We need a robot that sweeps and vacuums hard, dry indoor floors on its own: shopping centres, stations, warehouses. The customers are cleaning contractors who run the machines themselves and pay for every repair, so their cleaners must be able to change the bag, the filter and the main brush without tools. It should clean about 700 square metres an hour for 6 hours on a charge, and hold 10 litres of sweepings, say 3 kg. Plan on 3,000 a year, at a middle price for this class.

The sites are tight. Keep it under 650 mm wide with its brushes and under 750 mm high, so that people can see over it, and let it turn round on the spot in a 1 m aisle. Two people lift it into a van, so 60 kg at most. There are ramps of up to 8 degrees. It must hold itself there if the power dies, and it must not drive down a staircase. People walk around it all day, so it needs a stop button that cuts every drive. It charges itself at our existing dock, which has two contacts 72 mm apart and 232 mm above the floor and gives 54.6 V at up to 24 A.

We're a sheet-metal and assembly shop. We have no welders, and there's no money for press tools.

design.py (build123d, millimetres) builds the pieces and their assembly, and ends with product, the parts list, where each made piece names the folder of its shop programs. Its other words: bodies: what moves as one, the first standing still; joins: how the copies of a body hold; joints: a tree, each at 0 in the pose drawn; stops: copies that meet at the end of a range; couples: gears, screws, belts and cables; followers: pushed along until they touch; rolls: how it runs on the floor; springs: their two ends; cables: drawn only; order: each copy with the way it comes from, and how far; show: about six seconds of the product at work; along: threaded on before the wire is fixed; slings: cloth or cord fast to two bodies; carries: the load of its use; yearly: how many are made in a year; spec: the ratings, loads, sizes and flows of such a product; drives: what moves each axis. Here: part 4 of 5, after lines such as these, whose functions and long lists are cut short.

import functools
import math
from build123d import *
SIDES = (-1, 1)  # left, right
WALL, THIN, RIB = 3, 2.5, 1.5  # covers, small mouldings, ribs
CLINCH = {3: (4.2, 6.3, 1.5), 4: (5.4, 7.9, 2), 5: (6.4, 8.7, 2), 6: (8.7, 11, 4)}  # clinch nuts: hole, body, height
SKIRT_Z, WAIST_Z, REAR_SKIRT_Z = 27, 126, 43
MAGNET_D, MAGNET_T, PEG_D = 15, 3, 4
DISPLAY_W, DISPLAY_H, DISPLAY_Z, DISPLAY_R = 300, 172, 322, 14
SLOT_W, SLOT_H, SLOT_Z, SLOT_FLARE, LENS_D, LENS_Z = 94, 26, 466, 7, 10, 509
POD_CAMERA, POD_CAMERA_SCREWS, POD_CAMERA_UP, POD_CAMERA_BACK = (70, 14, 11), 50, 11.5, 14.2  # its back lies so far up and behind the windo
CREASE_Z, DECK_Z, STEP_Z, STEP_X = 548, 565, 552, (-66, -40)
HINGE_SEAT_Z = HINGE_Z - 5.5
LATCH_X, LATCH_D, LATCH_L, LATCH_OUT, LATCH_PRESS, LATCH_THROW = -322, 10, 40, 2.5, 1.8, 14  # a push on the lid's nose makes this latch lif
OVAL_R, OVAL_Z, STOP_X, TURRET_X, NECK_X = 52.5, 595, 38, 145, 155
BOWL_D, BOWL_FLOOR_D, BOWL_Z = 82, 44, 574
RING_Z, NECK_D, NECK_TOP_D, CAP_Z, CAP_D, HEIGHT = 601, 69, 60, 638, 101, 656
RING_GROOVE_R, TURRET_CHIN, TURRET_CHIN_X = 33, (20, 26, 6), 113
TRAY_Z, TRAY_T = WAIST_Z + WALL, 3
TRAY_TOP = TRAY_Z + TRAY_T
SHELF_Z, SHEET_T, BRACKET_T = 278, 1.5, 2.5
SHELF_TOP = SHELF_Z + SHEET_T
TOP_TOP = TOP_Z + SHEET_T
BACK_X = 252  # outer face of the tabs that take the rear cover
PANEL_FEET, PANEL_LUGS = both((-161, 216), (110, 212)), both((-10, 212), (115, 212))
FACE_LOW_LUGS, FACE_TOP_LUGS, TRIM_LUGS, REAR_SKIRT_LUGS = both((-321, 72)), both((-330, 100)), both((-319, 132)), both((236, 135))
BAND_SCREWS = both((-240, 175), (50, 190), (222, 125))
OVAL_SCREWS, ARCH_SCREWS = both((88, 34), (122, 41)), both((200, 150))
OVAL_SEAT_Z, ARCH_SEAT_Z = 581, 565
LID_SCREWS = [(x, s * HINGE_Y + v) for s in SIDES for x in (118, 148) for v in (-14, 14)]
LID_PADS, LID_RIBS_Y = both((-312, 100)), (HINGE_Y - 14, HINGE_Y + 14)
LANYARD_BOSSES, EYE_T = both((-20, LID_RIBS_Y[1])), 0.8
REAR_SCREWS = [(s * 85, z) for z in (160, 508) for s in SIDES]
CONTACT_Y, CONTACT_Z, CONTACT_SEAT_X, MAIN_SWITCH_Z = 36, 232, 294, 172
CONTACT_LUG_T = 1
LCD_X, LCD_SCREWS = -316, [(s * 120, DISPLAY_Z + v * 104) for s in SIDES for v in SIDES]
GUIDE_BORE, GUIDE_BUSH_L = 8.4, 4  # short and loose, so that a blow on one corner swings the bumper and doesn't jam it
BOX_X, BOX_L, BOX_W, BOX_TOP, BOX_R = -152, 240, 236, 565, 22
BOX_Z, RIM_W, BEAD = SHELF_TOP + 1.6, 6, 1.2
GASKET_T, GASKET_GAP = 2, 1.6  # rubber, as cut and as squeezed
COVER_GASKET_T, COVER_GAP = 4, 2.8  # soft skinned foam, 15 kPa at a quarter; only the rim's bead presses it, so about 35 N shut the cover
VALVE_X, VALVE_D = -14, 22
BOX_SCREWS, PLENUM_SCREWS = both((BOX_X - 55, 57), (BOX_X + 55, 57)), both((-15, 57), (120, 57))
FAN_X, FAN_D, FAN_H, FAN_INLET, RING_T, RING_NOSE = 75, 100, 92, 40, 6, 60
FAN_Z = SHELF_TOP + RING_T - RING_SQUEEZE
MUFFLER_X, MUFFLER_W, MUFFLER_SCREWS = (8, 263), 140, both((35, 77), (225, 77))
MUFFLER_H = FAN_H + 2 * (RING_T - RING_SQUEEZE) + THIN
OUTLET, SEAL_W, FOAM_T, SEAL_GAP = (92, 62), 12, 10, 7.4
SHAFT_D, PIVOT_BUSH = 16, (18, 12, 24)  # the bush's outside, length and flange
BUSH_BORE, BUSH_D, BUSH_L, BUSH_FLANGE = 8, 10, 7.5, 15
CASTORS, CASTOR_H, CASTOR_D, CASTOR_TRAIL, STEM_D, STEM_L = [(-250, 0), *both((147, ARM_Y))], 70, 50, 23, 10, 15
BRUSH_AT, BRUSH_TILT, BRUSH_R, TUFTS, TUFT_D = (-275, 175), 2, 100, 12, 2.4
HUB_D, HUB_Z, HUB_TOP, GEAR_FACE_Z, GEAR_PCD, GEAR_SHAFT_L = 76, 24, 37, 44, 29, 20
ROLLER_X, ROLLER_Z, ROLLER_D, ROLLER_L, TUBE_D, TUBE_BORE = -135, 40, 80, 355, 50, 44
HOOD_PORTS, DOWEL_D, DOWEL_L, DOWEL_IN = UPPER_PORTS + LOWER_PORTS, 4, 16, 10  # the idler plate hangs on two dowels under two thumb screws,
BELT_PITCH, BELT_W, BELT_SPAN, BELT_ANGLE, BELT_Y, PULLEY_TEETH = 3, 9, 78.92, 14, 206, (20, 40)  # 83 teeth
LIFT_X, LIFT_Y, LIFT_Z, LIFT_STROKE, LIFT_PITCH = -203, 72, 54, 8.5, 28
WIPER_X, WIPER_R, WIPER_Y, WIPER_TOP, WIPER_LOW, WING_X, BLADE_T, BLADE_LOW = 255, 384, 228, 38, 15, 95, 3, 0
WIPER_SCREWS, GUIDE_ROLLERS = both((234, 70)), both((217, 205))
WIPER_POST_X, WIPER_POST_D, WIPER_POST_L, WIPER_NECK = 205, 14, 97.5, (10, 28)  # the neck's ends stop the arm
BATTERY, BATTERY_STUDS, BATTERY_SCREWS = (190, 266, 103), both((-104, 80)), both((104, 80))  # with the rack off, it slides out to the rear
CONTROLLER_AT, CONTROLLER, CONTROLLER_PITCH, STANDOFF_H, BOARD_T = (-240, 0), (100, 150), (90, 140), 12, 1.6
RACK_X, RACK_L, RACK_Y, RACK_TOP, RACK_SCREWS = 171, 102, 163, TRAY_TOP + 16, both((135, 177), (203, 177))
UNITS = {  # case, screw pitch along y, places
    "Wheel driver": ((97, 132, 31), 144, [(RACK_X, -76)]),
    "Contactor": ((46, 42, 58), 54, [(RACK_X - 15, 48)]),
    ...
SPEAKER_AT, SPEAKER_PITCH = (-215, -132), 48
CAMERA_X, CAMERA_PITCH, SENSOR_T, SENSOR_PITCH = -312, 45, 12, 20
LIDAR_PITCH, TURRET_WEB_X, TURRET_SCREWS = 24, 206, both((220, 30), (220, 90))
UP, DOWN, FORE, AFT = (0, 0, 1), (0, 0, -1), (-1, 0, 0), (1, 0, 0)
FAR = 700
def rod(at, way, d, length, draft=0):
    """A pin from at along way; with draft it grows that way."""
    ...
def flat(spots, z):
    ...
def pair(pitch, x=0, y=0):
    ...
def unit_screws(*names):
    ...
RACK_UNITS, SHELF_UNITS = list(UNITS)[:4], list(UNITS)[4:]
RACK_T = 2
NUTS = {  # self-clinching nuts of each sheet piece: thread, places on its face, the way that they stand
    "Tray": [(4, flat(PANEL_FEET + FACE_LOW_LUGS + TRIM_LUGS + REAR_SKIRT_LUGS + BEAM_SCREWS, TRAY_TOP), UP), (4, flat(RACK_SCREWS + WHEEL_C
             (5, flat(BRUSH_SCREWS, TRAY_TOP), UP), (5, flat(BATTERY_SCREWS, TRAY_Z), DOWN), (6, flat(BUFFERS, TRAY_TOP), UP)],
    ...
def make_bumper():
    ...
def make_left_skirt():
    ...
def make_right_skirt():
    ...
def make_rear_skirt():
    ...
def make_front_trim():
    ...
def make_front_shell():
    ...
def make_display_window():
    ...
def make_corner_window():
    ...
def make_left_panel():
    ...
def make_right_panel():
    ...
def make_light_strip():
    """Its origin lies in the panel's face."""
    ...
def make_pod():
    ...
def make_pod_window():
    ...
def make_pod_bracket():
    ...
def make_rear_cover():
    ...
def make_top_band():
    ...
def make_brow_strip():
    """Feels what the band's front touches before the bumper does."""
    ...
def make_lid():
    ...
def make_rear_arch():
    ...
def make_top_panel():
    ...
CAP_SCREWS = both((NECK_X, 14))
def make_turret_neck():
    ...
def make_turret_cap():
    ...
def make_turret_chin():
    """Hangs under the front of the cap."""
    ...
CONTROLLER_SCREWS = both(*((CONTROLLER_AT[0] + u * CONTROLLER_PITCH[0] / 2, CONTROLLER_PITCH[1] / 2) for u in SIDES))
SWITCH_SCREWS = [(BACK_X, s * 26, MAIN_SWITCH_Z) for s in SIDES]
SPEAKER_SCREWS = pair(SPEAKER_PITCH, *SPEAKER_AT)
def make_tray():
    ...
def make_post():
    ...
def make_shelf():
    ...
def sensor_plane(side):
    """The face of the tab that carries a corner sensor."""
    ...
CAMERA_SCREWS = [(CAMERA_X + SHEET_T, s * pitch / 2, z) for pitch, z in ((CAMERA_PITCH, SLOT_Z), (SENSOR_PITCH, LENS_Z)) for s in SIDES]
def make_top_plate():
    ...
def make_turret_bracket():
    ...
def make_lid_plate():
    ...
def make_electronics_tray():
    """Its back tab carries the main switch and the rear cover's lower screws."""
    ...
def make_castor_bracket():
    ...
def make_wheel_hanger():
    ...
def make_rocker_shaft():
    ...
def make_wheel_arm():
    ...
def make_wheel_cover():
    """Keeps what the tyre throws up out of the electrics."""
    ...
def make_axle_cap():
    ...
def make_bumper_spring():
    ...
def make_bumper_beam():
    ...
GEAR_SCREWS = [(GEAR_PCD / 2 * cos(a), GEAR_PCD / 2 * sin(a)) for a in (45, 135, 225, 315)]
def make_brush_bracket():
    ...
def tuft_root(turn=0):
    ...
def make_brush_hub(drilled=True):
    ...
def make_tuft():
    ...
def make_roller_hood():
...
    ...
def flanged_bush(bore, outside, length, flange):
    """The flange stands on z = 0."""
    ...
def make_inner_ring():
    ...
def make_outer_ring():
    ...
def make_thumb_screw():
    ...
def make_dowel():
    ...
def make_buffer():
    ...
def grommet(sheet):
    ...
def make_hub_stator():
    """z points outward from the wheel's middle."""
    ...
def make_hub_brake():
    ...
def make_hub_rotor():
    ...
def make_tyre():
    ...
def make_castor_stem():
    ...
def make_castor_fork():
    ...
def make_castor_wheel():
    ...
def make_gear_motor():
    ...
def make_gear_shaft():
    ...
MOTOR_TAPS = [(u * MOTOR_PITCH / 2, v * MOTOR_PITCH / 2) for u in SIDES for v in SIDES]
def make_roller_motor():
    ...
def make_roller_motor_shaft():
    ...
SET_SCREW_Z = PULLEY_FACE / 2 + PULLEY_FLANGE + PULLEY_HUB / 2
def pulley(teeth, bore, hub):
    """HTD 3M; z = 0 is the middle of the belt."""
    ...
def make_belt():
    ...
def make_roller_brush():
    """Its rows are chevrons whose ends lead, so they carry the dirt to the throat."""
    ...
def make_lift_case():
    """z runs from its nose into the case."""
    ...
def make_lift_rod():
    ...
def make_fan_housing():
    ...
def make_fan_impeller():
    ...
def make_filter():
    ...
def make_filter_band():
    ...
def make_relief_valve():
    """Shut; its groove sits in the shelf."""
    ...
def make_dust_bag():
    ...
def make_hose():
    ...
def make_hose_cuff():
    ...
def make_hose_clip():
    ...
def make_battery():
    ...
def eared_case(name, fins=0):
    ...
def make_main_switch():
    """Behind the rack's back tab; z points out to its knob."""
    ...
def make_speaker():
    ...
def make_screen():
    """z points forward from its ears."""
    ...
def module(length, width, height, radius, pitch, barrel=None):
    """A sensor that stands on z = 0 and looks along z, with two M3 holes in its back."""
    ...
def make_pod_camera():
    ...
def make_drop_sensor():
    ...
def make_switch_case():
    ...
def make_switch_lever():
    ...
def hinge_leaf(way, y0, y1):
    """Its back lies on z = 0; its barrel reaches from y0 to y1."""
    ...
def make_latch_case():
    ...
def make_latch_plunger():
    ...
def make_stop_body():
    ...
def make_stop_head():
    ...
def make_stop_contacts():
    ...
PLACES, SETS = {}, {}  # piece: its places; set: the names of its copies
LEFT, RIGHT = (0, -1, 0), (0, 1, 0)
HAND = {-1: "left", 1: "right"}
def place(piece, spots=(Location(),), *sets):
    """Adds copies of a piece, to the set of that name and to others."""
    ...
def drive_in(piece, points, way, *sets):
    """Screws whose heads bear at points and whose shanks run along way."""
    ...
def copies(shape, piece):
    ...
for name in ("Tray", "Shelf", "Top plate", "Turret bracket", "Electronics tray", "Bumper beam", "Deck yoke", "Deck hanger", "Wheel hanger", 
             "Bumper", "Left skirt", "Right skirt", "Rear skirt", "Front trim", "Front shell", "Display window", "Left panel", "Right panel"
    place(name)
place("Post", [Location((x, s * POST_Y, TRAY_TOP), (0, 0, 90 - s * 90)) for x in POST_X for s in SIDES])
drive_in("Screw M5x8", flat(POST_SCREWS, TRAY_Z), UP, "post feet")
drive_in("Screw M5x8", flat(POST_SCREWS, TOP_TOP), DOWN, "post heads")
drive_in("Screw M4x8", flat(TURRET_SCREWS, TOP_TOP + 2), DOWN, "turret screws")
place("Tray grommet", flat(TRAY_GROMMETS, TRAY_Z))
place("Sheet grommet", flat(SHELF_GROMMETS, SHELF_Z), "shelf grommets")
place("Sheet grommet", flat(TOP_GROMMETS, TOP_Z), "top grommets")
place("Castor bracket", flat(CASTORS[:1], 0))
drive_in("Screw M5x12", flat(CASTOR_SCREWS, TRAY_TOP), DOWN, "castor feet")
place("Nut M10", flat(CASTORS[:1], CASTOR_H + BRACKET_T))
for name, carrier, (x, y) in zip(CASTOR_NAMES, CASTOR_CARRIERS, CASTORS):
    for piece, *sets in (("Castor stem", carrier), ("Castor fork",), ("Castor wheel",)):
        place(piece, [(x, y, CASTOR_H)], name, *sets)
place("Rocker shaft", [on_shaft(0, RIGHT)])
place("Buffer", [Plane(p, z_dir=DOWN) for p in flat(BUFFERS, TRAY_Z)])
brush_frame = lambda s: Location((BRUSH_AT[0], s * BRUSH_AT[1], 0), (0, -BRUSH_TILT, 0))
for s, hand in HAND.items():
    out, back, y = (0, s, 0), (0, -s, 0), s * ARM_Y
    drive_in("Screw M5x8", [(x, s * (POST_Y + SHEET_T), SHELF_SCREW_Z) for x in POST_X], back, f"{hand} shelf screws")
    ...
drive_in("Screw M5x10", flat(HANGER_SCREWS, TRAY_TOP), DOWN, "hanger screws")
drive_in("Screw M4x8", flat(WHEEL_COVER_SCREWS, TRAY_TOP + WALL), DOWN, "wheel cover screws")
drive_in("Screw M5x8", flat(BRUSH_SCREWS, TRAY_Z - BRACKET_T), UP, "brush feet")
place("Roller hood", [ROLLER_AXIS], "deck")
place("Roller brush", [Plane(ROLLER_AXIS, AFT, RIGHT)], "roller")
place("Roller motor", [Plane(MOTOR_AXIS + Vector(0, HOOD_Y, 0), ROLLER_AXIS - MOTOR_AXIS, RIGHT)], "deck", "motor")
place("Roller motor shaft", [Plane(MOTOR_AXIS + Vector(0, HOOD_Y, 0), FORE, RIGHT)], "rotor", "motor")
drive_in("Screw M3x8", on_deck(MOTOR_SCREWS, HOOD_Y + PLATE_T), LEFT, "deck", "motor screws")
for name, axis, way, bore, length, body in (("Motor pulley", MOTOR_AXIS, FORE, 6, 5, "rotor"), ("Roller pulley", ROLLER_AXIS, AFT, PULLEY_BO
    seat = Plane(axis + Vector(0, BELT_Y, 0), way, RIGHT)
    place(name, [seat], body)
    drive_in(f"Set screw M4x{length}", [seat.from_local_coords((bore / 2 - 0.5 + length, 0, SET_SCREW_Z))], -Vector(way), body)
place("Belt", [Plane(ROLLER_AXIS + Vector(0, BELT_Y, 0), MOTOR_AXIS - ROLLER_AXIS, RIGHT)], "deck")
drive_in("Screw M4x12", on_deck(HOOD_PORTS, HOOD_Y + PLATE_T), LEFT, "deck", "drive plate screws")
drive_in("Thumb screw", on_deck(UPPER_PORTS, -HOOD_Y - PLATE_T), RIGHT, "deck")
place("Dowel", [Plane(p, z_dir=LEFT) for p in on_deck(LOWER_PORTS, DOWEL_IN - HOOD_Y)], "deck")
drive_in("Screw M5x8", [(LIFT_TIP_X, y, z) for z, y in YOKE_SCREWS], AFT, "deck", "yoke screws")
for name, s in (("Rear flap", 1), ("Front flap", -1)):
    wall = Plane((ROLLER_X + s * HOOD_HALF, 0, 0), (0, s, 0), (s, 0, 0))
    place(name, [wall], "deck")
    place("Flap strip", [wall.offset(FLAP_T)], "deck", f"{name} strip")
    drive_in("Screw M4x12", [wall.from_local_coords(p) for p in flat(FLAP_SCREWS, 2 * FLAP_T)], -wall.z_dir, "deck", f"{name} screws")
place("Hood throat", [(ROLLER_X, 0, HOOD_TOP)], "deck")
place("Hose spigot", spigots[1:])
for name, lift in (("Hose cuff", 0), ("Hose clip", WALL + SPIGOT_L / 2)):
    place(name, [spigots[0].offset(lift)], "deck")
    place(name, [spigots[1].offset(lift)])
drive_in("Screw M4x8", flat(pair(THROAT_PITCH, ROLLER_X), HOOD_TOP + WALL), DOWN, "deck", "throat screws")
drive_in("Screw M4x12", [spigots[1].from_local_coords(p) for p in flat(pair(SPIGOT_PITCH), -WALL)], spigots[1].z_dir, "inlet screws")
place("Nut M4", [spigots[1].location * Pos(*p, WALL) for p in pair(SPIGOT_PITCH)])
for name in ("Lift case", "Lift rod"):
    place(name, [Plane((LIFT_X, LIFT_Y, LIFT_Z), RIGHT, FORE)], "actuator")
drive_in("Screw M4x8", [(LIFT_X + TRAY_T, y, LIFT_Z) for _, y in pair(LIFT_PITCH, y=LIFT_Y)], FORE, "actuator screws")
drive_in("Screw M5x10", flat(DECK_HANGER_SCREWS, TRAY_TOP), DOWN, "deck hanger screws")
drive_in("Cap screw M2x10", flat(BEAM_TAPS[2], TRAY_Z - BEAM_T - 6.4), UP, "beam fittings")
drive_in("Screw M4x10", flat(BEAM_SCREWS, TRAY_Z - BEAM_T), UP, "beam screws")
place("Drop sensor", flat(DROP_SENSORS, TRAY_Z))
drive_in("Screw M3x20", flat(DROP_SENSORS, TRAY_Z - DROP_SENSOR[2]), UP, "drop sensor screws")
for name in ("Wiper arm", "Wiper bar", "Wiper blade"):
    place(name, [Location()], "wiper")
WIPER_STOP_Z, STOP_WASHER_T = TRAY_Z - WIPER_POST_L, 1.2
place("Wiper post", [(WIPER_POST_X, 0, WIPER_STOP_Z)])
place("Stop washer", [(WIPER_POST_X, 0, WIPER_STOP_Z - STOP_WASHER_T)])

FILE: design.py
drive_in("Screw M5x10", [(WIPER_POST_X, 0, TRAY_TOP)], DOWN, "wiper post head")
drive_in("Screw M5x10", [(WIPER_POST_X, 0, WIPER_STOP_Z - STOP_WASHER_T)], UP, "wiper post foot")
drive_in("Screw M5x8", flat(WIPER_SCREWS, WIPER_UNDER), UP, "wiper", "wiper screws")
place("Guide roller", flat(GUIDE_ROLLERS, WIPER_UNDER - 9.9))
drive_in("Shoulder screw 8x10", flat(GUIDE_ROLLERS, WIPER_UNDER), UP, "wiper", "guide roller pins")
place("Nut M6", flat(GUIDE_ROLLERS, WIPER_TOP), "wiper", "guide roller nuts")

# Air path
PLENUM_Z = SHELF_Z - GASKET_GAP
squeezed = (GASKET_T - GASKET_GAP) / 2
place("Plenum", [(0, 0, PLENUM_Z)])
place("Plenum gasket", [(0, 0, SHELF_Z + squeezed)])
place("Box gasket", [(BOX_X, 0, SHELF_TOP - squeezed)])
place("Cover gasket", [(BOX_X, 0, COVER_Z - COVER_GASKET_T)])
drive_in("Tapping screw 16", flat(BOX_SCREWS, PLENUM_Z - WALL), UP, "plenum screws")
drive_in("Screw M4x10", flat(PLENUM_SCREWS, PLENUM_Z - WALL), UP, "plenum screws")
for name in ("Filter", "Filter band"):
    place(name, [(BOX_X, 0, BOX_Z + WALL)], "filter")
place("Relief valve", [(VALVE_X, 0, SHELF_Z)])
place("Bag grid", [(BOX_X, 0, 0)])
place("Fan ring", [(FAN_X, 0, SHELF_TOP), Plane((FAN_X, 0, SHELF_TOP + MUFFLER_H - THIN), z_dir=DOWN)])
for name in ("Fan housing", "Fan impeller"):
    place(name, [(FAN_X, 0, FAN_Z)], "fan")
place("Muffler", [(0, 0, SHELF_TOP)])
drive_in("Screw M4x8", flat(MUFFLER_SCREWS, SHELF_TOP + WALL), DOWN, "muffler screws")
place("Muffler liner", [(LINER_X, 0, SHELF_TOP + MUFFLER_H - THIN - FOAM_T), (LINER_X, 0, SHELF_TOP)])
place("Outlet seal", [Pos(0, 0, SHELF_TOP) * outlet_plane().location])

# Electrics
BOARD_Z = TRAY_Z + STANDOFF_H
place("Battery", [(0, 0, TRAY_TOP)])
drive_in("Screw M5x10", flat(BATTERY_SCREWS, TRAY_TOP + 3), DOWN, "battery screws")
drive_in("Shoulder screw 8x10", flat(BATTERY_STUDS, TRAY_TOP), DOWN, "battery studs")
place("Nut M6", [Plane(p, z_dir=DOWN) for p in flat(BATTERY_STUDS, TRAY_Z)], "battery stud nuts")
drive_in("Screw M4x8", flat(RACK_SCREWS, TRAY_TOP + RACK_T), DOWN, "rack screws")
for names, z, where in ((RACK_UNITS, RACK_TOP, "rack"), (SHELF_UNITS, SHELF_TOP, "shelf")):
    for name in names:
        place(name, flat(UNITS[name][2], z), f"{where} units")
    drive_in("Screw M4x8", flat(unit_screws(*names), z + 2), DOWN, f"{where} unit screws")
place("Standoff", flat(CONTROLLER_SCREWS, TRAY_Z))
place("Controller board", [(*CONTROLLER_AT, BOARD_Z)])
drive_in("Screw M3x6", flat(CONTROLLER_SCREWS, BOARD_Z + BOARD_T) + flat(SPEAKER_SCREWS, TRAY_TOP + 2), DOWN, "board screws")
place("Speaker", [(*SPEAKER_AT, TRAY_TOP)])
place("Main switch", [Plane((BACK_X - RACK_T, 0, MAIN_SWITCH_Z), RIGHT, AFT)])
drive_in("Screw M4x8", SWITCH_SCREWS, FORE, "switch screws")
place("Charging contact", [Plane((CONTACT_SEAT_X, s * CONTACT_Y, CONTACT_Z), z_dir=AFT) for s in SIDES])
for name, depth, *sets in (("Plain nut M6", 0), ("Cable lug", NUT_H), ("Nut M6", NUT_H + CONTACT_LUG_T, "contact nuts")):  # the lug lies between two nuts, not on the plastic
    place(name, [Plane((CONTACT_SEAT_X - WALL - depth, s * CONTACT_Y, CONTACT_Z), z_dir=FORE) for s in SIDES], *sets)
place("Screen", [Plane((LCD_X, 0, DISPLAY_Z), LEFT, FORE)])
drive_in("Tapping screw 9.5", [(LCD_X + 2, y, z) for y, z in LCD_SCREWS], FORE, "screen screws")
place("Depth camera", [Plane((CAMERA_X, 0, SLOT_Z), LEFT, FORE)], "cameras")
place("Colour camera", [Plane((CAMERA_X, 0, LENS_Z), LEFT, FORE)], "cameras")
drive_in("Screw M3x6", CAMERA_SCREWS, FORE, "camera screws")
place("Lidar", [Location((NECK_X, 0, HINGE_SEAT_Z), (0, 0, 90))])
drive_in("Screw M3x6", flat(pair(LIDAR_PITCH, NECK_X), HINGE_SEAT_Z - 2), UP, "lidar screws")

# Covers
for name in ("Stop body", "Stop head"):
    place(name, [(STOP_X, 0, BOWL_Z)], "stop button")
place("Stop contacts", [(STOP_X, 0, BOWL_Z)])
place("Stop nut", [(STOP_X, 0, BOWL_Z - THIN)])
place("Turret neck", [(NECK_X, 0, 0)])
place("Brow strip")

place("Turret cap", [(TURRET_X, 0, CAP_Z)])
place("Turret chin", [(TURRET_CHIN_X, 0, CAP_Z)])
drive_in("Screw M3x8", flat(CAP_SCREWS, CAP_Z - 2), UP, "cap screws")
drive_in("Tapping screw 13", flat(OVAL_SCREWS, OVAL_SEAT_Z - WALL), UP, "panel posts")
drive_in("Tapping screw 13", flat(ARCH_SCREWS, ARCH_SEAT_Z - WALL), UP, "arch screws")
drive_in("Tapping screw 9.5", flat(LID_SCREWS, HINGE_SEAT_Z - 2), UP, "lid", "lid screws")
place("Lid pad", [Plane((x, y, DECK_Z), z_dir=DOWN) for x, y in LID_PADS])
for name in ("Latch case", "Latch plunger"):
    place(name, [(LATCH_X, 0, DECK_Z)], "push latch")
LANYARD_FEET = BAND_SCREWS[2:4]
place("Lanyard eye", flat(LANYARD_BOSSES, HINGE_SEAT_Z - EYE_T), "lid", "upper eyes")
drive_in("Tapping screw 9.5", flat(LANYARD_BOSSES, HINGE_SEAT_Z - EYE_T), UP, "lid", "lid screws")
place("Lanyard eye", flat(LANYARD_FEET, TOP_TOP + WALL), "lower eyes")
drive_in("Screw M4x8", [(*p, TOP_TOP + WALL + EYE_T * (p in LANYARD_FEET)) for p in BAND_SCREWS], DOWN, "band screws")
drive_in("Screw M4x8", flat(FACE_TOP_LUGS, TOP_TOP + WALL), DOWN, "face top screws")
drive_in("Screw M4x8", flat(FACE_LOW_LUGS + TRIM_LUGS, WAIST_Z), UP, "face low screws")
drive_in("Screw M4x8", flat(PANEL_FEET, WAIST_Z), UP, "panel feet")
drive_in("Screw M4x12", flat(REAR_SKIRT_LUGS, WAIST_Z - WALL), UP, "rear skirt screws")
drive_in("Screw M4x10", [(BACK_X + WALL, y, z) for y, z in REAR_SCREWS], FORE, "rear screws")
SETS["deck"].append("Deck yoke-1")
SETS["lid"].append("Lid-1")
SETS["bumper"].append("Bumper-1")

NUT_SETS = {}  # a sheet piece's copy: its nuts, with the way that they stand
for piece, rows in NUTS.items():
    for sheet, spot in zip(SETS[piece], PLACES[piece]):
        for k, (size, points, way) in enumerate(rows):
            seats = [spot * Plane(p, z_dir=way).location for p in points]
            place(f"Clinch nut M{size}", seats, f"{sheet} nuts {k}", *{"Lid plate": ["lid"], "Wiper arm": ["wiper"]}.get(piece, []))
            NUT_SETS.setdefault(sheet, []).append((SETS[f"{sheet} nuts {k}"], Plane(seats[0]).z_dir))


if __name__ == "__main__":
    assembly = Compound(children=[
        *copies(make_bumper(), "Bumper"),  # Bumper
        *copies(make_left_skirt(), "Left skirt"),  # Left skirt
        *copies(make_right_skirt(), "Right skirt"),  # Right skirt
        *copies(make_rear_skirt(), "Rear skirt"),  # Rear skirt
        *copies(make_front_trim(), "Front trim"),  # Front trim
        *copies(make_front_shell(), "Front shell"),  # Front shell
        *copies(make_display_window(), "Display window"),  # Display window
        *copies(make_corner_window(), "Corner window"),  # Corner window
        *copies(make_left_panel(), "Left panel"),  # Left panel
        *copies(make_right_panel(), "Right panel"),  # Right panel
        *copies(make_light_strip(), "Light strip"),  # Light strip
        *copies(make_pod(), "Pod"),  # Pod
        *copies(make_pod_window(), "Pod window"),  # Pod window
        *copies(make_pod_bracket(), "Pod bracket"),  # Pod bracket
        *copies(make_rear_cover(), "Rear cover"),  # Rear cover
        *copies(make_top_band(), "Top band"),  # Top band
        *copies(make_brow_strip(), "Brow strip"),  # Brow strip
        *copies(make_lid(), "Lid"),  # Lid
        *copies(make_rear_arch(), "Rear arch"),  # Rear arch
        *copies(make_top_panel(), "Top panel"),  # Top panel
        *copies(make_turret_neck(), "Turret neck"),  # Turret neck
        *copies(make_turret_cap(), "Turret cap"),  # Turret cap
        *copies(make_turret_chin(), "Turret chin"),  # Turret chin
        *copies(make_tray(), "Tray"),  # Tray
        *copies(make_post(), "Post"),  # Post
        *copies(make_shelf(), "Shelf"),  # Shelf
        *copies(make_top_plate(), "Top plate"),  # Top plate
        *copies(make_turret_bracket(), "Turret bracket"),  # Turret bracket
        *copies(make_lid_plate(), "Lid plate"),  # Lid plate
        *copies(make_electronics_tray(), "Electronics tray"),  # Electronics tray
        *copies(make_castor_bracket(), "Castor bracket"),  # Castor bracket
        *copies(make_wheel_hanger(), "Wheel hanger"),  # Wheel hanger
        *copies(make_rocker_shaft(), "Rocker shaft"),  # Rocker shaft
        *copies(make_wheel_cover(), "Wheel cover"),  # Wheel cover
        *copies(make_wheel_arm(), "Wheel arm"),  # Wheel arm
        *copies(make_axle_cap(), "Axle cap"),  # Axle cap
        *copies(make_bumper_spring(), "Bumper spring"),  # Bumper spring
        *copies(make_bumper_beam(), "Bumper beam"),  # Bumper beam
        *copies(make_brush_bracket(), "Brush bracket"),  # Brush bracket
        *copies(make_brush_hub(), "Brush hub"),  # Brush hub
        *copies(make_tuft(), "Tuft"),  # Tuft
        *copies(make_roller_hood(), "Roller hood"),  # Roller hood
        *copies(make_drive_plate(), "Drive plate"),  # Drive plate
        *copies(make_idler_plate(), "Idler plate"),  # Idler plate
        *copies(make_belt_guard(), "Belt guard"),  # Belt guard
        *copies(make_idler_guard(), "Idler guard"),  # Idler guard
        *copies(make_bearing_housing(), "Bearing housing"),  # Bearing housing
        *copies(make_drive_stub(), "Drive stub"),  # Drive stub
        *copies(make_idler_stub(), "Idler stub"),  # Idler stub
        *copies(make_roller_plug(), "Roller plug"),  # Roller plug
        *copies(make_deck_yoke(), "Deck yoke"),  # Deck yoke
        *copies(make_deck_hanger(), "Deck hanger"),  # Deck hanger
        *copies(make_rear_flap(), "Rear flap"),  # Rear flap
        *copies(make_front_flap(), "Front flap"),  # Front flap
        *copies(make_flap_strip(), "Flap strip"),  # Flap strip
        *copies(make_wiper_bar(), "Wiper bar"),  # Wiper bar
        *copies(make_wiper_blade(), "Wiper blade"),  # Wiper blade
        *copies(make_wiper_arm(), "Wiper arm"),  # Wiper arm
        *copies(make_wiper_post(), "Wiper post"),  # Wiper post
        *copies(make_guide_roller(), "Guide roller"),  # Guide roller
        *copies(make_hose_spigot(), "Hose spigot"),  # Hose spigot
        *copies(make_hood_throat(), "Hood throat"),  # Hood throat
        *copies(make_bag_box(), "Bag box"),  # Bag box
        *copies(make_bag_grid(), "Bag grid"),  # Bag grid
        *copies(make_box_cover(), "Box cover"),  # Box cover
        *copies(make_cover_gasket(), "Cover gasket"),  # Cover gasket
        *copies(make_box_gasket(), "Box gasket"),  # Box gasket
        *copies(make_plenum(), "Plenum"),  # Plenum
        *copies(make_plenum_gasket(), "Plenum gasket"),  # Plenum gasket
        *copies(make_fan_ring(), "Fan ring"),  # Fan ring
        *copies(make_muffler(), "Muffler"),  # Muffler
        *copies(make_muffler_liner(), "Muffler liner"),  # Muffler liner
        *copies(make_outlet_seal(), "Outlet seal"),  # Outlet seal
        *copies(make_charging_contact(), "Charging contact"),  # Charging contact
        *copies(make_controller_board(), "Controller board"),  # Controller board
        *copies(make_led_board(), "LED board"),  # LED board
        *copies(make_hub_stator(), "Hub stator"),  # Hub stator
        *copies(make_hub_brake(), "Hub brake"),  # Hub brake
        *copies(make_hub_rotor(), "Hub rotor"),  # Hub rotor
        *copies(make_tyre(), "Tyre"),  # Tyre
        *copies(make_castor_stem(), "Castor stem"),  # Castor stem
        *copies(make_castor_fork(), "Castor fork"),  # Castor fork
        *copies(make_castor_wheel(), "Castor wheel"),  # Castor wheel
        *copies(make_gear_motor(), "Gear motor"),  # Gear motor
        *copies(make_gear_shaft(), "Gear shaft"),  # Gear shaft
        *copies(make_roller_motor(), "Roller motor"),  # Roller motor
        *copies(make_roller_motor_shaft(), "Roller motor shaft"),  # Roller motor shaft
        *copies(make_belt(), "Belt"),  # Belt
        *copies(make_roller_brush(), "Roller brush"),  # Roller brush
        *copies(make_lift_case(), "Lift case"),  # Lift case
        *copies(make_lift_rod(), "Lift rod"),  # Lift rod
        *copies(make_fan_housing(), "Fan housing"),  # Fan housing
        *copies(make_fan_impeller(), "Fan impeller"),  # Fan impeller
        *copies(make_filter(), "Filter"),  # Filter
        *copies(make_filter_band(), "Filter band"),  # Filter band
        *copies(make_relief_valve(), "Relief valve"),  # Relief valve
        *copies(make_dust_bag(), "Dust bag"),  # Dust bag
        *copies(make_hose(), "Hose"),  # Hose
        *copies(make_hose_cuff(), "Hose cuff"),  # Hose cuff
        *copies(make_hose_clip(), "Hose clip"),  # Hose clip
        *copies(make_battery(), "Battery"),  # Battery
        *copies(make_main_switch(), "Main switch"),  # Main switch
        *copies(make_speaker(), "Speaker"),  # Speaker
        *copies(make_screen(), "Screen"),  # Screen
        *copies(make_drop_sensor(), "Drop sensor"),  # Drop sensor
        *copies(make_switch_case(), "Switch case"),  # Switch case
        *copies(make_switch_lever(), "Switch lever"),  # Switch lever
        *copies(make_stop_body(), "Stop body"),  # Stop body
        *copies(make_stop_head(), "Stop head"),  # Stop head
        *copies(make_stop_contacts(), "Stop contacts"),  # Stop contacts
        *copies(make_latch_case(), "Latch case"),  # Latch case
        *copies(make_latch_plunger(), "Latch plunger"),  # Latch plunger
        *copies(flanged_bush(BUSH_BORE + 0.04, BUSH_D, BUSH_L, BUSH_FLANGE), "Bush"),  # Bush
        *copies(flanged_bush(SHAFT_D + 0.05, *PIVOT_BUSH), "Pivot bush"),  # Pivot bush
        *copies(flanged_bush(GUIDE_BORE, BUSH_D, GUIDE_BUSH_L, BUSH_FLANGE), "Guide bush"),  # Guide bush
        *copies(sleeve(4.3, 8, 0, EYE_T), "Lanyard eye"),  # Lanyard eye
        *copies(sleeve(6.4, 12, 0, CONTACT_LUG_T), "Cable lug"),  # Cable lug
        *copies(make_buffer(), "Buffer"),  # Buffer
        *copies(sleeve(16, 20, -4, 0), "Stop nut"),  # Stop nut
        *copies(pulley(PULLEY_TEETH[0], 6, 16), "Motor pulley"),  # Motor pulley
        *copies(pulley(PULLEY_TEETH[1], PULLEY_BORE, 26), "Roller pulley"),  # Roller pulley
        *copies(hinge_leaf(1, -20, 4.8), "Hinge fixed leaf"),  # Hinge fixed leaf
        *copies(hinge_leaf(-1, 5, 20), "Hinge moving leaf"),  # Hinge moving leaf
        *copies(module(90, 23, 27, 9, CAMERA_PITCH), "Depth camera"),  # Depth camera
        *copies(module(30, 20, 8, 2, SENSOR_PITCH, (9, 39)), "Colour camera"),  # Colour camera
        *copies(module(30, 18, SENSOR_T, 2, SENSOR_PITCH), "Corner sensor"),  # Corner sensor
        *copies(make_pod_camera(), "Pod camera"),  # Pod camera
        *copies(module(38, 38, 18, 4, LIDAR_PITCH, (36, 50)), "Lidar"),  # Lidar
        *copies(eared_case("Wheel driver", 12), "Wheel driver"),  # Wheel driver
        *copies(eared_case("Contactor"), "Contactor"),  # Contactor
        *copies(eared_case("Fuse holder"), "Fuse holder"),  # Fuse holder
        *copies(eared_case("Charge guard"), "Charge guard"),  # Charge guard
        *copies(eared_case("Computer", 8), "Computer"),  # Computer
        *copies(eared_case("Converter 24 V", 7), "Converter 24 V"),  # Converter 24 V
        *copies(eared_case("Converter 12 V", 7), "Converter 12 V"),  # Converter 12 V
        *copies(make_inner_ring(), "Bearing inner ring"),  # Bearing inner ring
        *copies(make_outer_ring(), "Bearing outer ring"),  # Bearing outer ring
        *copies(sleeve(2.4, 4, 0, TUBE_D), "Drive pin"),  # Drive pin
        *copies(grommet(TRAY_T), "Tray grommet"),  # Tray grommet
        *copies(grommet(SHEET_T), "Sheet grommet"),  # Sheet grommet
        *copies(rod((0, 0, 0), DOWN, 10, 3), "Lid pad"),  # Lid pad
        *copies(sleeve(6, 7, -10, 0), "Insert M6"),  # Insert M6
        *copies(sleeve(3, CLINCH[3][0], 0, STANDOFF_H), "Standoff"),  # Standoff
        *copies(rod((0, 0, 0), UP, MAGNET_D, MAGNET_T), "Magnet"),  # Magnet
        *copies(make_dowel(), "Dowel"),  # Dowel
        *copies(make_thumb_screw(), "Thumb screw"),  # Thumb screw
        *copies(sleeve(8.4, PIVOT_BUSH[2], 0, 2), "Shaft washer"),  # Shaft washer
        *copies(sleeve(5.3, 15, 0, STOP_WASHER_T), "Stop washer"),  # Stop washer
        *copies(button_screw(3, 6), "Screw M3x6"),  # Screw M3x6
        *copies(button_screw(3, 8), "Screw M3x8"),  # Screw M3x8
        *copies(button_screw(3, 20), "Screw M3x20"),  # Screw M3x20
        *copies(button_screw(4, 6), "Screw M4x6"),  # Screw M4x6
        *copies(button_screw(4, 8), "Screw M4x8"),  # Screw M4x8
        *copies(button_screw(4, 10), "Screw M4x10"),  # Screw M4x10
        *copies(button_screw(4, 12), "Screw M4x12"),  # Screw M4x12
        *copies(button_screw(4, 10), "Hub screw"),  # Hub screw
        *copies(button_screw(5, 8), "Screw M5x8"),  # Screw M5x8
        *copies(button_screw(5, 10), "Screw M5x10"),  # Screw M5x10
        *copies(button_screw(5, 12), "Screw M5x12"),  # Screw M5x12
        *copies(button_screw(8, 16), "Screw M8x16"),  # Screw M8x16
        *copies(cap_screw(2, 10), "Cap screw M2x10"),  # Cap screw M2x10
        *copies(cap_screw(6, 20), "Cap screw M6x20"),  # Cap screw M6x20
        *copies(sunk_screw(4, 10), "Sunk screw M4x10"),  # Sunk screw M4x10
        *copies(tapping_screw(9.5), "Tapping screw 9.5"),  # Tapping screw 9.5
        *copies(tapping_screw(13), "Tapping screw 13"),  # Tapping screw 13
        *copies(tapping_screw(16), "Tapping screw 16"),  # Tapping screw 16
        *copies(set_screw(5), "Set screw M4x5"),  # Set screw M4x5
        *copies(set_screw(8), "Set screw M4x8"),  # Set screw M4x8
        *copies(shoulder_screw(10), "Shoulder screw 8x10"),  # Shoulder screw 8x10
        *copies(shoulder_screw(30), "Shoulder screw 8x30"),  # Shoulder screw 8x30
        *copies(lock_nut(4), "Nut M4"),  # Nut M4
        *copies(lock_nut(6), "Nut M6"),  # Nut M6
        *copies(lock_nut(STEM_D), "Nut M10"),  # Nut M10
        *copies(plain_nut(), "Plain nut M6"),  # Plain nut M6
        *copies(clinch_nut(4), "Clinch nut M4"),  # Clinch nut M4
        *copies(clinch_nut(5), "Clinch nut M5"),  # Clinch nut M5
        *copies(clinch_nut(6), "Clinch nut M6"),  # Clinch nut M6
    ])


# ---------------------------------------------------------------- pieces
BLUE, SILVER, GREY, BLACK, POWDER = "#2673ad plastic", "#c4c4c8 paint", "#8f909a paint", "#18181b plastic", "#26262a paint"
DC01, S235, ALU, TURNING = "steel DC01", "mild steel S235", "aluminium 6061-T6", "free-cutting steel 11SMnPb30"
MADE = [  # material, finish, pieces
    ("ABS", BLUE, "Left skirt, Right skirt, Rear skirt, Top band, Rear arch"),
    ("ABS V0", BLUE, "Rear cover"),
    ("PC-ABS", BLUE, "Bumper"),
    ("PC-ABS", "#0b0b0d plastic", "Front shell"),
    ("ABS", SILVER, "Lid, Front trim, Turret chin"),
    ("ABS", GREY, "Left panel, Right panel, Pod"),
    ("ABS", "#303034 plastic", "Top panel, Bag box, Bag grid, Box cover, Plenum, Muffler"),
    ("ABS", BLACK, "Belt guard, Idler guard, Hood throat, Hose spigot, Wheel cover, Wiper bar"),
    ("PA6", BLACK, "Brush hub"),
    ("PC", "#141418 plastic", "Display window, Turret neck"),
    ("PC", "#3f7fd0 plastic", "Light strip"),
    ("acrylic", "#050506 plastic", "Corner window, Pod window"),
    (ALU, "aluminium", "Turret cap, Wheel arm, Bearing housing"),
    ("aluminium 6063-T6", "aluminium", "Roller hood"),
    ("aluminium 5052-H32", "aluminium", "Electronics tray, Flap strip"),
    (S235, POWDER, "Tray"),
    (DC01, POWDER, "Post, Shelf, Top plate, Turret bracket, Lid plate"),
    (S235, "zinc steel", "Castor bracket, Wheel hanger, Axle cap, Bumper beam, Brush bracket, Drive plate, Idler plate, Deck yoke, Deck hanger, Wiper arm, Pod bracket"),
    (TURNING, "zinc steel", "Drive stub, Idler stub, Wiper post"),
    ("steel C45", "zinc steel", "Rocker shaft"),
    ("acetal (POM)", "#a0a0a0 plastic", "Roller plug, Guide roller"),
    ("brass C360", "nickel", "Charging contact"),
    ("spring steel", "blackened steel", "Bumper spring"),
    ("rubber EPDM", "black rubber", "Rear flap, Front flap, Fan ring, Box gasket, Plenum gasket"),
    ("rubber NR", "#4a2414 plastic", "Wiper blade"),
    ("foam", "#3a3a3a plastic", "Cover gasket, Muffler liner, Outlet seal"),
    ("FR4", "green", "Controller board, LED board")]


def tapped(spots, d, depth, z=0):
    return [{"male": False, "d": d, "pitch": {3: 0.5, 4: 0.7, 6: 1}[d], "from": [x, y, z], "to": [x, y, z + depth]} for x, y in spots]


def male(d, pitch, z0, z1):
    return [{"male": True, "d": d, "pitch": pitch, "from": [0, 0, z0], "to": [0, 0, z1]}]


def unit(name, material, finish, grams, threads=None, **words):
    return {"bought": name, "material": material, "finish": finish, "grams": grams, **({"threads": threads} if threads else {}), **words}


two_m3 = lambda pitch: tapped([(s * pitch / 2, 0) for s in SIDES], 3, 6)
set_thread = lambda bore, hub: [{"male": False, "d": 4, "pitch": 0.7, "from": [bore / 2, 0, SET_SCREW_Z], "to": [hub / 2, 0, SET_SCREW_Z]}]
HUB_MOTOR = "brushless hub servo motor 6.5 inch, 48 V 150 W, 200 rpm, 5.5 N m, encoder 1024 lines, IP54, with a spring-applied brake of 5 N m, released by 24 V 8 W"
CASTOR = "swivel castor with a stem M10 x 15, grey rubber wheel 50 x 20, 70 high, 40 kg"
GEAR_MOTOR = "planetary gear motor 36 mm, 24 V, 200 rpm, 0.9 N m, shaft tapped M4"
ROLLER_MOTOR = "brushless motor 42 mm with Hall sensors and driver, 24 V 65 W, 3000 rpm, 0.2 N m, limited to 5 A"
ACTUATOR = "micro linear actuator 24 V, 150 N, 10 mm/s, stroke 10, self-locking, with end switches and a feedback potentiometer, 5 cores"
FAN = "brushless vacuum motor with fan and driver, 48 V 400 W, 25 kPa"
SWITCH = "leaf-lever microswitch 20 x 10 x 6.4, trips after 2 mm, 5 mm of overtravel, 30 V 1 A, changeover, solder tabs"
HINGE = "friction torque hinge 40 x 40, one-way: free to open, 3 N m to close, countersunk for M4"
LATCH = "push-to-open latch 10 x 40, drill-in, rubber tip, 12 N, releases after 1.8 mm, 14 mm travel"
STOP = "emergency stop switch for a 16 mm hole, flat 30 mm head, latching, 2 NC, 24 V 2 A"
BEARING = "sealed ball bearing 6001-2RS, 12 x 28 x 8"
CASSETTE = "pleated HEPA filter cassette 130 x 90 x 20 with a soft foam band"
HOSE = "antistatic polyurethane suction hose, bore 40, wire-reinforced, made up with two bonded soft cuffs"
BOUGHT = {
    "Hub stator": unit(HUB_MOTOR, "steel", "steel", 1500),
    "Hub brake": unit(HUB_MOTOR, "steel", "blackened steel", 650),
    "Hub rotor": unit(HUB_MOTOR, "aluminium", "#202022 paint", 1100),
    "Tyre": unit(HUB_MOTOR, "rubber", "black rubber", 400),
    "Castor stem": unit(CASTOR, "zinc steel", "zinc steel", 35, male(STEM_D, 1.5, 0, STEM_L)),
    "Castor fork": unit(CASTOR, "zinc steel", "zinc steel", 93),
    "Castor wheel": unit(CASTOR, "rubber", "grey", 33),
    "Gear motor": unit(GEAR_MOTOR, "steel", "steel", 370, tapped(GEAR_SCREWS, 3, 7, GEAR_FACE_Z)),
    "Gear shaft": unit(GEAR_MOTOR, "steel", "steel", 11, tapped([(0, 0)], 4, 10, GEAR_FACE_Z - GEAR_SHAFT_L)),
    "Tuft": unit("tuft of black nylon filaments, 2.4 mm", "nylon", BLACK, 0.4),
    "Roller motor": unit(ROLLER_MOTOR, "steel", "#202022 paint", 600, tapped(MOTOR_TAPS, 3, -6)),
    "Roller motor shaft": unit(ROLLER_MOTOR, "steel", "steel", 19),
    "Motor pulley": unit("timing pulley HTD 3M, 20 teeth, for 9 mm, bore 6, one M4 set screw", "aluminium", "aluminium", 12, set_thread(6, 16)),
    "Roller pulley": unit("timing pulley HTD 3M, 40 teeth, for 9 mm, bore 10, one M4 set screw", "aluminium", "aluminium", 46, set_thread(PULLEY_BORE, 26)),
    "Belt": unit("timing belt round-tooth 3 mm, 9 wide, endless, 249 long, 83 teeth", "rubber", "black rubber", 5, flexible=True),
    "Roller brush": unit("roller brush 80 x 355, notched tube, nylon tufts in chevron rows", "PP", "#2c2c30 plastic", 280),
    "Bearing inner ring": unit(BEARING, "steel", "steel", 9),
    "Bearing outer ring": unit(BEARING, "steel", "steel", 13),
    "Lift case": unit(ACTUATOR, "aluminium", BLACK, 140, tapped([(s * LIFT_PITCH / 2, 0) for s in SIDES], 4, 8)),
    "Lift rod": unit(ACTUATOR, "stainless steel", "stainless steel", 25),
    "Fan housing": unit(FAN, "aluminium", "aluminium", 950),
    "Fan impeller": unit(FAN, "aluminium", "aluminium", 150),
    "Filter": unit(CASSETTE, "paper", "white", 60),
    "Filter band": unit(CASSETTE, "foam", "#3a3a3a plastic", 1),
    "Relief valve": unit("suction relief valve, opens at 8 kPa, rubber body for a 22 hole", "rubber", "black rubber", 8),  # a blocked hose would crush the bag box at the fan's 25 kPa
    "Dust bag": unit("nonwoven dust bag 10 L, 208 x 206 x 244, with rubber collar", "fabric", "white", 70),
    "Hose": unit(HOSE, "rubber", "#55555a plastic", 260, flexible=True),
    "Hose cuff": unit(HOSE, "rubber", "black rubber", 18),
    "Hose clip": unit("worm-drive hose clip 32-50, 9 wide", "stainless steel", "stainless steel", 13),
    "Battery": unit("lithium battery pack 13S, 46.8 V 40.5 Ah, with protection board, thermistors and a 50 A plug", "aluminium", "#24303c paint", 11000),
    "Wheel driver": unit("dual hub servo driver 24 to 55 V, 2 x 15 A, 30 A peak, CAN, with a fused 15 A outlet", "aluminium", "#202022 paint", 430),
    "Contactor": unit("DC contactor 60 V 50 A with precharge, coil 24 V 2 W", "PBT", BLACK, 220),
    "Fuse holder": unit("fuse holder with 40 A 58 V bolt-down fuse", "PA6", BLACK, 50),
    "Charge guard": unit("charging input module 60 V, with a 30 A fuse and an ideal diode", "aluminium", "#202022 paint", 70),
    "Main switch": unit("battery isolator switch 60 V 50 A", "PA6", "#b02018 plastic", 110, tapped([(p[1], 0) for p in SWITCH_SCREWS], 4, -8)),
    "Computer": unit("fanless navigation computer with IMU and radio, 12 V 20 W", "aluminium", "#202022 paint", 750),
    "Converter 24 V": unit("DC converter 48 to 24 V, 10 A", "aluminium", "aluminium", 300),
    "Converter 12 V": unit("DC converter 48 to 12 V, 10 A", "aluminium", "aluminium", 300),
    "Speaker": unit("speaker 40 mm, 8 ohm 2 W", "steel", "zinc steel", 35),
    "Screen": unit("LCD module 12.1 inch with driver, 12 V 6 W", "glass", "#08080a plastic", 600),
    "Depth camera": unit("depth camera, USB 5 V 2 W", "aluminium", "#101012 paint", 75, two_m3(CAMERA_PITCH)),
    "Colour camera": unit("colour camera module, USB 5 V 1 W", "ABS", "#3a3a46 plastic", 15, two_m3(SENSOR_PITCH)),
    "Corner sensor": unit("time-of-flight range sensor, 5 V 0.3 W", "ABS", BLACK, 8, two_m3(SENSOR_PITCH)),
    "Pod camera": unit("depth camera module, USB 5 V 1.5 W", "ABS", BLACK, 35, two_m3(POD_CAMERA_SCREWS)),
    "Lidar": unit("lidar 360 degrees, 25 m, 5 V 1.5 W", "ABS", BLACK, 60, two_m3(LIDAR_PITCH)),
    "Drop sensor": unit("infrared drop sensor, 5 V 0.2 W, its output low while it sees the floor", "ABS", BLACK, 6),
    "Switch case": unit(SWITCH, "PBT", BLACK, 1.6),
    "Switch lever": unit(SWITCH, "stainless steel 301", "stainless steel", 0.15),
    "Brow strip": unit("soft contact strip 14 x 8, 360 long, self-adhesive, closes at 25 N, with an end resistor and a 2-core lead", "rubber", "black rubber", 40),
    "Hinge fixed leaf": unit(HINGE, "zinc die-cast", POWDER, 38),
    "Hinge moving leaf": unit(HINGE, "zinc die-cast", POWDER, 27),
    "Latch case": unit(LATCH, "ABS", "grey plastic", 3),
    "Latch plunger": unit(LATCH, "ABS", "grey plastic", 1.2),
    "Stop body": unit(STOP, "PA6", BLACK, 5, male(16, 1, -8.5, -0.5)),
    "Stop head": unit(STOP, "PA6", "#b3141c plastic", 6),
    "Stop nut": unit(STOP, "PA6", "grey plastic", 1.5, [{"male": False, "d": 16, "pitch": 1, "from": [0, 0, -4], "to": [0, 0, 0]}]),
    "Stop contacts": unit(STOP, "PA6", "grey plastic", 5),
    "Bush": unit("flanged plain bush 8 x 10 x 7.5, flange 15, plastic", "plastic", "#606060 plastic", 0.5),
    "Pivot bush": unit("flanged plain bush 16 x 18 x 12, flange 24, plastic", "plastic", "#606060 plastic", 1.2),
    "Shaft washer": unit("washer ISO 7093, 8.4 x 24 x 2", "steel", "zinc steel", 6.2),
    "Stop washer": unit("washer ISO 7093, 5.3 x 15 x 1.2", "steel", "zinc steel", 1.5),
    "Thumb screw": unit("knurled thumb screw DIN 464, M4 x 12, with collar, head 16 x 9.5", "steel", "zinc steel", 9, male(4, 0.7, 0, -12)),
    "Guide bush": unit("nylon shoulder washer for M8, 8.4 x 10 x 4, flange 15", "nylon", "#e0ded0 plastic", 0.2),
    "Lanyard eye": unit("eyelet 4.3 of a wire rope lanyard 1.5 x 275, 1.2 kN", "stainless steel", "stainless steel", 0.25),
    "Cable lug": unit("crimp ring lug M6, 10 mm2, tinned", "copper", "tin", 0.7),
    "Drive pin": unit(f"spring pin ISO 8752, 4 x {TUBE_D}", "spring steel", "blackened steel", 3),

    "Hub screw": unit("button screw ISO 7380 M4 x 10 with a locking patch", "steel", "blackened steel", 1.4, male(4, 0.7, 0, -10)),
    "Buffer": unit("rubber buffer 20 x 25, stud M6", "rubber", "black rubber", 16, male(6, 1, 0, -12)),
    "Tray grommet": unit("rubber grommet, hole 20, bore 16, sheet 3", "rubber", "black rubber", 2),
    "Sheet grommet": unit("rubber grommet, hole 20, bore 16, sheet 1.5", "rubber", "black rubber", 1.5),
    "Shoulder screw 8x10": unit("shoulder screw 8 x 10, M6, ISO 7379, 12.9, with a locking patch", "steel", "blackened steel", 11, male(6, 1, 0, -11)),
    "Shoulder screw 8x30": unit("shoulder screw 8 x 30, M6, ISO 7379, 12.9, with a locking patch", "steel", "blackened steel", 19, male(6, 1, 0, -11))}
STANDARD = {"Plain nut M6": "ISO4032 M6", "Lid pad": "FOOT 10x3", "Insert M6": "INSERT M6x10", "Standoff": f"STANDOFF M3x{STANDOFF_H}",
            "Magnet": f"MAGNET {MAGNET_D}x{MAGNET_T}", "Dowel": f"ISO2338 {DOWEL_D}x{DOWEL_L}"}
# The metric screws of the running gear, the brush drives and the deck, but for its thumb screws, go in with medium thread locker.
NORMS = {"Screw M": "ISO7380 M", "Cap screw M": "ISO4762 M", "Sunk screw M": "ISO10642 M", "Set screw M": "ISO4026 M", "Tapping screw ": "TAPPING 3.5x", "Nut M": "ISO10511 M", "Clinch nut M": "CLINCH M"}
STANDARD |= {name: name.replace(start, norm) for name in PLACES for start, norm in NORMS.items() if name.startswith(start)}
PIECES = {name: {"folder": name.lower().replace(" ", "_"), "material": material, "finish": finish} for material, finish, names in MADE for name in names.split(", ")}
PIECES["Charging contact"]["threads"] = male(6, 1, -2, -CONTACT_STUD)
PIECES |= BOUGHT | {name: {"bought": norm} for name, norm in STANDARD.items()}


# ---------------------------------------------------------------- order of assembly
def named(*things):
    """Copies, from the names of sets, of copies and of groups."""
    return [copy for thing in things for copy in SETS.get(thing, [thing])]


def put(things, way=None, travel=FAR, **words):
    step = {"put": named(*things.split(", ")) if isinstance(things, str) else things, **words}
    return step | {"from": list(way), "travel": travel} if way else step


def group(name, *steps):
    return {"group": name, "steps": [s for step in steps for s in (step if isinstance(step, list) else [step])]}


def with_nuts(sheet):
    return [put(sheet), *(put(nuts, way, 12) for nuts, way in NUT_SETS[sheet])]


def one(piece, side):
    return SETS[piece][side > 0]


def side_groups(s, hand):
    out, back, up, view = (0, s, 0), (0, -s, 0), Plane(brush_frame(s)).z_dir, Plane(PLACES["Pod camera"][s > 0]).z_dir
    tuft_ways = [Plane(brush_frame(s)).from_local_coords(tuft_root(360 * k / TUFTS)[1]) - brush_frame(s).position for k in range(TUFTS)]
    return [
        group(f"{hand} rocker", put(one("Wheel arm", s)), put(f"{hand} arm left bush", LEFT), put(f"{hand} arm right bush", RIGHT), put(f"{hand} castor", DOWN)),
        group(f"{hand} hatch", put(f"{hand.title()} skirt"), put(f"{hand} magnets", back)),
        group(f"{hand} brush drive", put(one("Brush bracket", s)), put(f"{hand} gear motor", up), put(f"{hand} gear screws", -up)),
        group(f"{hand} side brush", put(one("Brush hub", s)), [put(tuft, way) for tuft, way in zip(SETS[f"{hand} tufts"], tuft_ways)]),
        group(f"{hand} plug", put(one("Roller plug", s)), put(f"{hand} stub", out), put(one("Drive pin", s), AFT)),
        group(f"{hand} bearing seat", put(one("Bearing housing", s)), put(f"{hand} bearing", out)),
        group(f"{hand} roller end", put(f"{hand} plate"), put(f"@{hand} bearing seat", back), put(f"{hand} housing screws", out), put(f"@{hand} plug", back)),
        group(f"{hand} pod eye", put(one("Pod bracket", s)), put(one("Pod camera", s), view), put(f"{hand} pod camera screws", -view)),
        group(f"{hand} pod", put(one("Pod", s)), put(one("Pod window", s), back)),
        group(f"{hand} side", put(f"{hand.title()} panel"), put(one("Light strip", s), back), put(one("LED board", s), back), put(f"@{hand} pod eye", out), put(f"{hand} pod bracket screws", back),
              put(f"@{hand} pod", out), put(f"{hand} panel screws", back)),
        group(f"{hand} lid hinge", with_nuts(one("Lid plate", s)), put(f"{hand} hinge", UP), put(f"{hand} leaf screws", UP))]


def each_side(steps):
    return [step for s, hand in HAND.items() for step in steps(s, hand, (0, s, 0))]


INLET_WAY = inlet_plane().z_dir
ORDER = group(
    "robot",
    [g for s, hand in HAND.items() for g in side_groups(s, hand)],
    [group(f"post {k}", with_nuts(post)) for k, post in enumerate(SETS["Post"])],
    group("castor unit", with_nuts("Castor bracket-1"), put("front castor", DOWN), put("Nut M10", UP)),
    group("trailing arm", with_nuts("Wiper arm-1"), put("left wiper bush", LEFT), put("right wiper bush", RIGHT)),
    group("bogie", with_nuts("Wheel hanger-1"), put("@trailing arm", DOWN), put("Rocker shaft", LEFT),
          each_side(lambda s, hand, out: [put(f"@{hand} rocker", out), put(one("Shaft washer", s), out), put(one("Screw M8x16", s), out),
                                          put(f"{hand} hub motor", DOWN), put(one("Axle cap", s), DOWN), put(f"{hand} axle screws", DOWN)])),
    group("rack", with_nuts("Electronics tray-1"), put("Main switch", FORE), put("switch screws", AFT), put("rack units", UP), put("rack unit screws", UP)),
    group("box", put("Bag box"), put("filter", UP), put("Bag grid", UP), put("Hose spigot", INLET_WAY), put("inlet screws", -INLET_WAY, 30), put("Nut M4", INLET_WAY), put("Hose clip-2", INLET_WAY)),
    group("silencer", put("Muffler"), put("Muffler liner-1", DOWN), put("Outlet seal", AFT)),
    group("air module", with_nuts("Shelf-1"), put("shelf grommets, Relief valve", UP), put("Box gasket", UP), put("@box", UP), put("Plenum gasket", DOWN), put("Plenum", DOWN), put("plenum screws", DOWN),
          put("Fan ring-1, Muffler liner-2", UP), put("fan", UP), put("Fan ring-2", UP), put("@silencer", UP), put("muffler screws", UP), put("shelf units", UP), put("shelf unit screws", UP)),
    group("lidar mount", with_nuts("Turret bracket-1"), put("Lidar", UP), put("lidar screws", DOWN)),
    group("top frame", with_nuts("Top plate-1"), put("top grommets", UP), put("cameras", FORE), put("camera screws", AFT, 20),
          each_side(lambda s, hand, out: [put(one("Corner sensor", s), sensor_plane(s).z_dir), put(f"{hand} sensor screws", -sensor_plane(s).z_dir, 20)]), put("@lidar mount", UP), put("turret screws", UP)),
    group("face", put("Front shell"), put("Display window", AFT), put("Corner window", FORE), put("Screen", AFT), put("screen screws", AFT)),
    group("beam", put("Bumper beam"), put("guide bushes", FORE), put("left switch, right switch", DOWN), put("beam fittings", DOWN)),
    group("bumper unit", put("Bumper"), put("Insert M6", AFT), put("Bumper spring", AFT), put("@beam", AFT), put("guide screws", AFT)),
    group("yoke", put("Deck yoke"), put("left yoke bush", LEFT), put("right yoke bush", RIGHT)),
    group("lift", with_nuts("Deck hanger-1"), put("actuator", FORE), put("actuator screws", AFT)),
    group("idler", put("@left roller end"), put("left guard", LEFT), put("left guard screws", LEFT)),
    group("drive end", put("@right roller end"), put("motor", LEFT), put("motor screws", RIGHT)),
    group("roller deck", put("Roller hood"), put("Dowel", LEFT), put("Hood throat", UP), put("throat screws", UP), put("Hose clip-1", UP), put("@yoke", FORE), put("yoke screws", FORE),
          [put(f"{name}{part}", way) for name, way in (("Rear flap", AFT), ("Front flap", FORE)) for part in ("", " strip", " screws")],
          put("@drive end", RIGHT), put("drive plate screws", RIGHT),
          put("Motor pulley, Roller pulley", RIGHT), put("Set screw M4x5", FORE), put("Set screw M4x8", AFT), put("Belt", in_place="wound"),  # it is slipped over the pulleys, and the motor slid back
          put("@lift", UP), each_side(lambda s, hand, out: [put(f"{hand} deck pivot", -Vector(out), 30), put(f"{hand} deck nut", out, 30)])),
    group("wiper unit", put("Wiper bar"), put("Wiper blade", DOWN), put("Guide roller", DOWN), put("guide roller pins", DOWN), put("guide roller nuts", UP)),
    group("oval", put("Top panel"), put("Turret neck", DOWN), put("Turret cap", UP), put("cap screws", DOWN), put("Turret chin", FORE), put("stop button", UP), put("Stop nut", DOWN), put("Stop contacts", DOWN)),
    group("band", put("Top band"), put("Brow strip", FORE), put("@oval", UP), put("panel posts", DOWN), put("Lid pad, push latch", UP)),
    group("box lid", put("Box cover"), put("Cover gasket", DOWN)),
    group("hinged lid", put("Lid"), put("@left lid hinge, @right lid hinge, upper eyes", DOWN), put("lid screws", DOWN)),
    group("back", put("Rear cover"), put("Charging contact", AFT), put("Plain nut M6", FORE), put("Cable lug", FORE), put("contact nuts", FORE)),
    with_nuts("Tray-1"), put("Standoff, Tray grommet, battery studs", UP), put("battery stud nuts, Buffer, Drop sensor", DOWN), put("drop sensor screws", DOWN),
    put([f"@post {k}" for k in range(4)], UP), put("post feet", DOWN),
    put("Wiper post", DOWN), put("wiper post head", UP), put("@bogie", DOWN), put("hanger screws", UP), put("Stop washer", DOWN), put("wiper post foot", DOWN),
    put("Wheel cover", UP), put("wheel cover screws", UP),
    put("@left brush drive, @right brush drive", DOWN), put("brush feet", DOWN),
    put("@roller deck", DOWN), put("deck hanger screws", UP), put("@castor unit", FORE), put("castor feet", UP),
    put("@bumper unit", path=[[0, 0, -30], [-FAR, 0, 0]]), put("beam screws", DOWN),
    put("Battery", AFT), put("battery screws", UP), put("@rack", UP), put("rack screws", UP), put("Controller board, Speaker", UP), put("board screws", UP),
    put("@air module", UP), each_side(lambda s, hand, out: [put(f"{hand} shelf screws", out)]),
    put("@top frame", UP), put("post heads", UP), put("Hose, Hose cuff", in_place="threaded"),  # the clips wait loose on the spigots, and are tightened now
    put("@band", UP), put("lower eyes", UP), put("band screws", UP),  # every lead to the controller is plugged in now, while the front and both sides are open
    put("@face", FORE), put("Front trim", FORE), put("face top screws", UP), put("face low screws", DOWN),
    each_side(lambda s, hand, out: [put(f"@{hand} side", out)]), put("panel lugs", UP), put("panel feet", DOWN),
    put("Dust bag", in_place="opened"), put("@box lid", UP),
    put("@hinged lid", UP), put("hinge screws", UP), put("Rear arch", UP), put("arch screws", DOWN, 60),
    put("@back", AFT), put("rear screws", AFT), put("Rear skirt", AFT), put("rear skirt screws", DOWN),
    put("@wiper unit", DOWN), put("wiper screws", DOWN),
    put("right guard", RIGHT), put("right guard screws", RIGHT), put("Roller brush", LEFT), put("@idler", LEFT), put("Thumb screw", LEFT),
    each_side(lambda s, hand, out: [put(f"@{hand} hatch", out)]),
    each_side(lambda s, hand, out: [put(f"@{hand} side brush", -Plane(brush_frame(s)).z_dir)]), put("hub screws", -Plane(brush_frame(1)).z_dir))["steps"]


# ---------------------------------------------------------------- joins and joints
def joined(how, *pairs):
    """Each copy of the first set with the copy of the second at the same place in its list, or with the only one."""
    return [[a, named(other)[k % len(named(other))], how] for things, other in pairs for k, a in enumerate(named(things))]


JOINS = [[nut, sheet, "press"] for sheet, rows in NUT_SETS.items() for nuts, _ in rows for nut in nuts]
JOINS += joined("press", ("Standoff", "Tray"), ("Insert M6", "Bumper"), ("Drive pin", "Roller plug"), ("Filter band", "Bag box"), ("Dust bag", "Hose spigot"),
                ("Dowel", "Roller hood"), ("Latch case", "Top band"))
JOINS += joined("press", ("guide bushes", "Bumper beam"))  # a push fit: the bumper's springs hold them in
JOINS += joined("glue", ("Display window", "Front shell"), ("Corner window", "Front shell"), ("Pod window", "Pod"), ("Turret neck", "Top panel"), ("Wiper blade", "Wiper bar"), ("Lid pad", "Top band"), ("Brow strip", "Top band"), ("Turret chin", "Turret cap"),
                ("Cover gasket", "Box cover"), ("Outlet seal", "Muffler"), ("Muffler liner-1", "Muffler"), ("Muffler liner-2", "Shelf"))
JOINS += joined("snap", ("Box cover", "Bag box")) + joined("clamp", ("Hose clip", "Hose cuff"), ("Hose cuff-1", "Hood throat"), ("Hose cuff-2", "Hose spigot"))
JOINS += joined("magnet", ("Magnet", "Tray")) + joined("rests", ("Bag grid", "Bag box"))
for s, hand in HAND.items():
    JOINS += joined("press", (f"{hand} arm left bush", one("Wheel arm", s)), (f"{hand} arm right bush", one("Wheel arm", s)), (f"{hand} yoke bush", "Deck yoke"), (f"{hand} wiper bush", "Wiper arm"),
                    (one("Bearing inner ring", s), f"{hand} stub"), (one("Bearing outer ring", s), one("Bearing housing", s)))
    JOINS += joined("glue", (one("Light strip", s), f"{hand.title()} panel"), (f"{hand} tufts", one("Brush hub", s)), (f"{hand} magnets", f"{hand.title()} skirt"))


def joint(name, on, at, axis, moves=None, kind="hinge", **words):
    return {"name": name, "type": kind, "on": on, "moves": moves or name, "at": list(at), "axis": list(axis), **words}


BODIES = {"frame": ["Tray-1"], "lift": ["Lift rod-1"], "fan": ["Fan impeller-1"], "stop": ["Stop head-1"], "latch": ["Latch plunger-1"]}
BODIES |= {name: SETS[name] for name in ("deck", "roller", "rotor", "bumper", "lid", "wiper")}
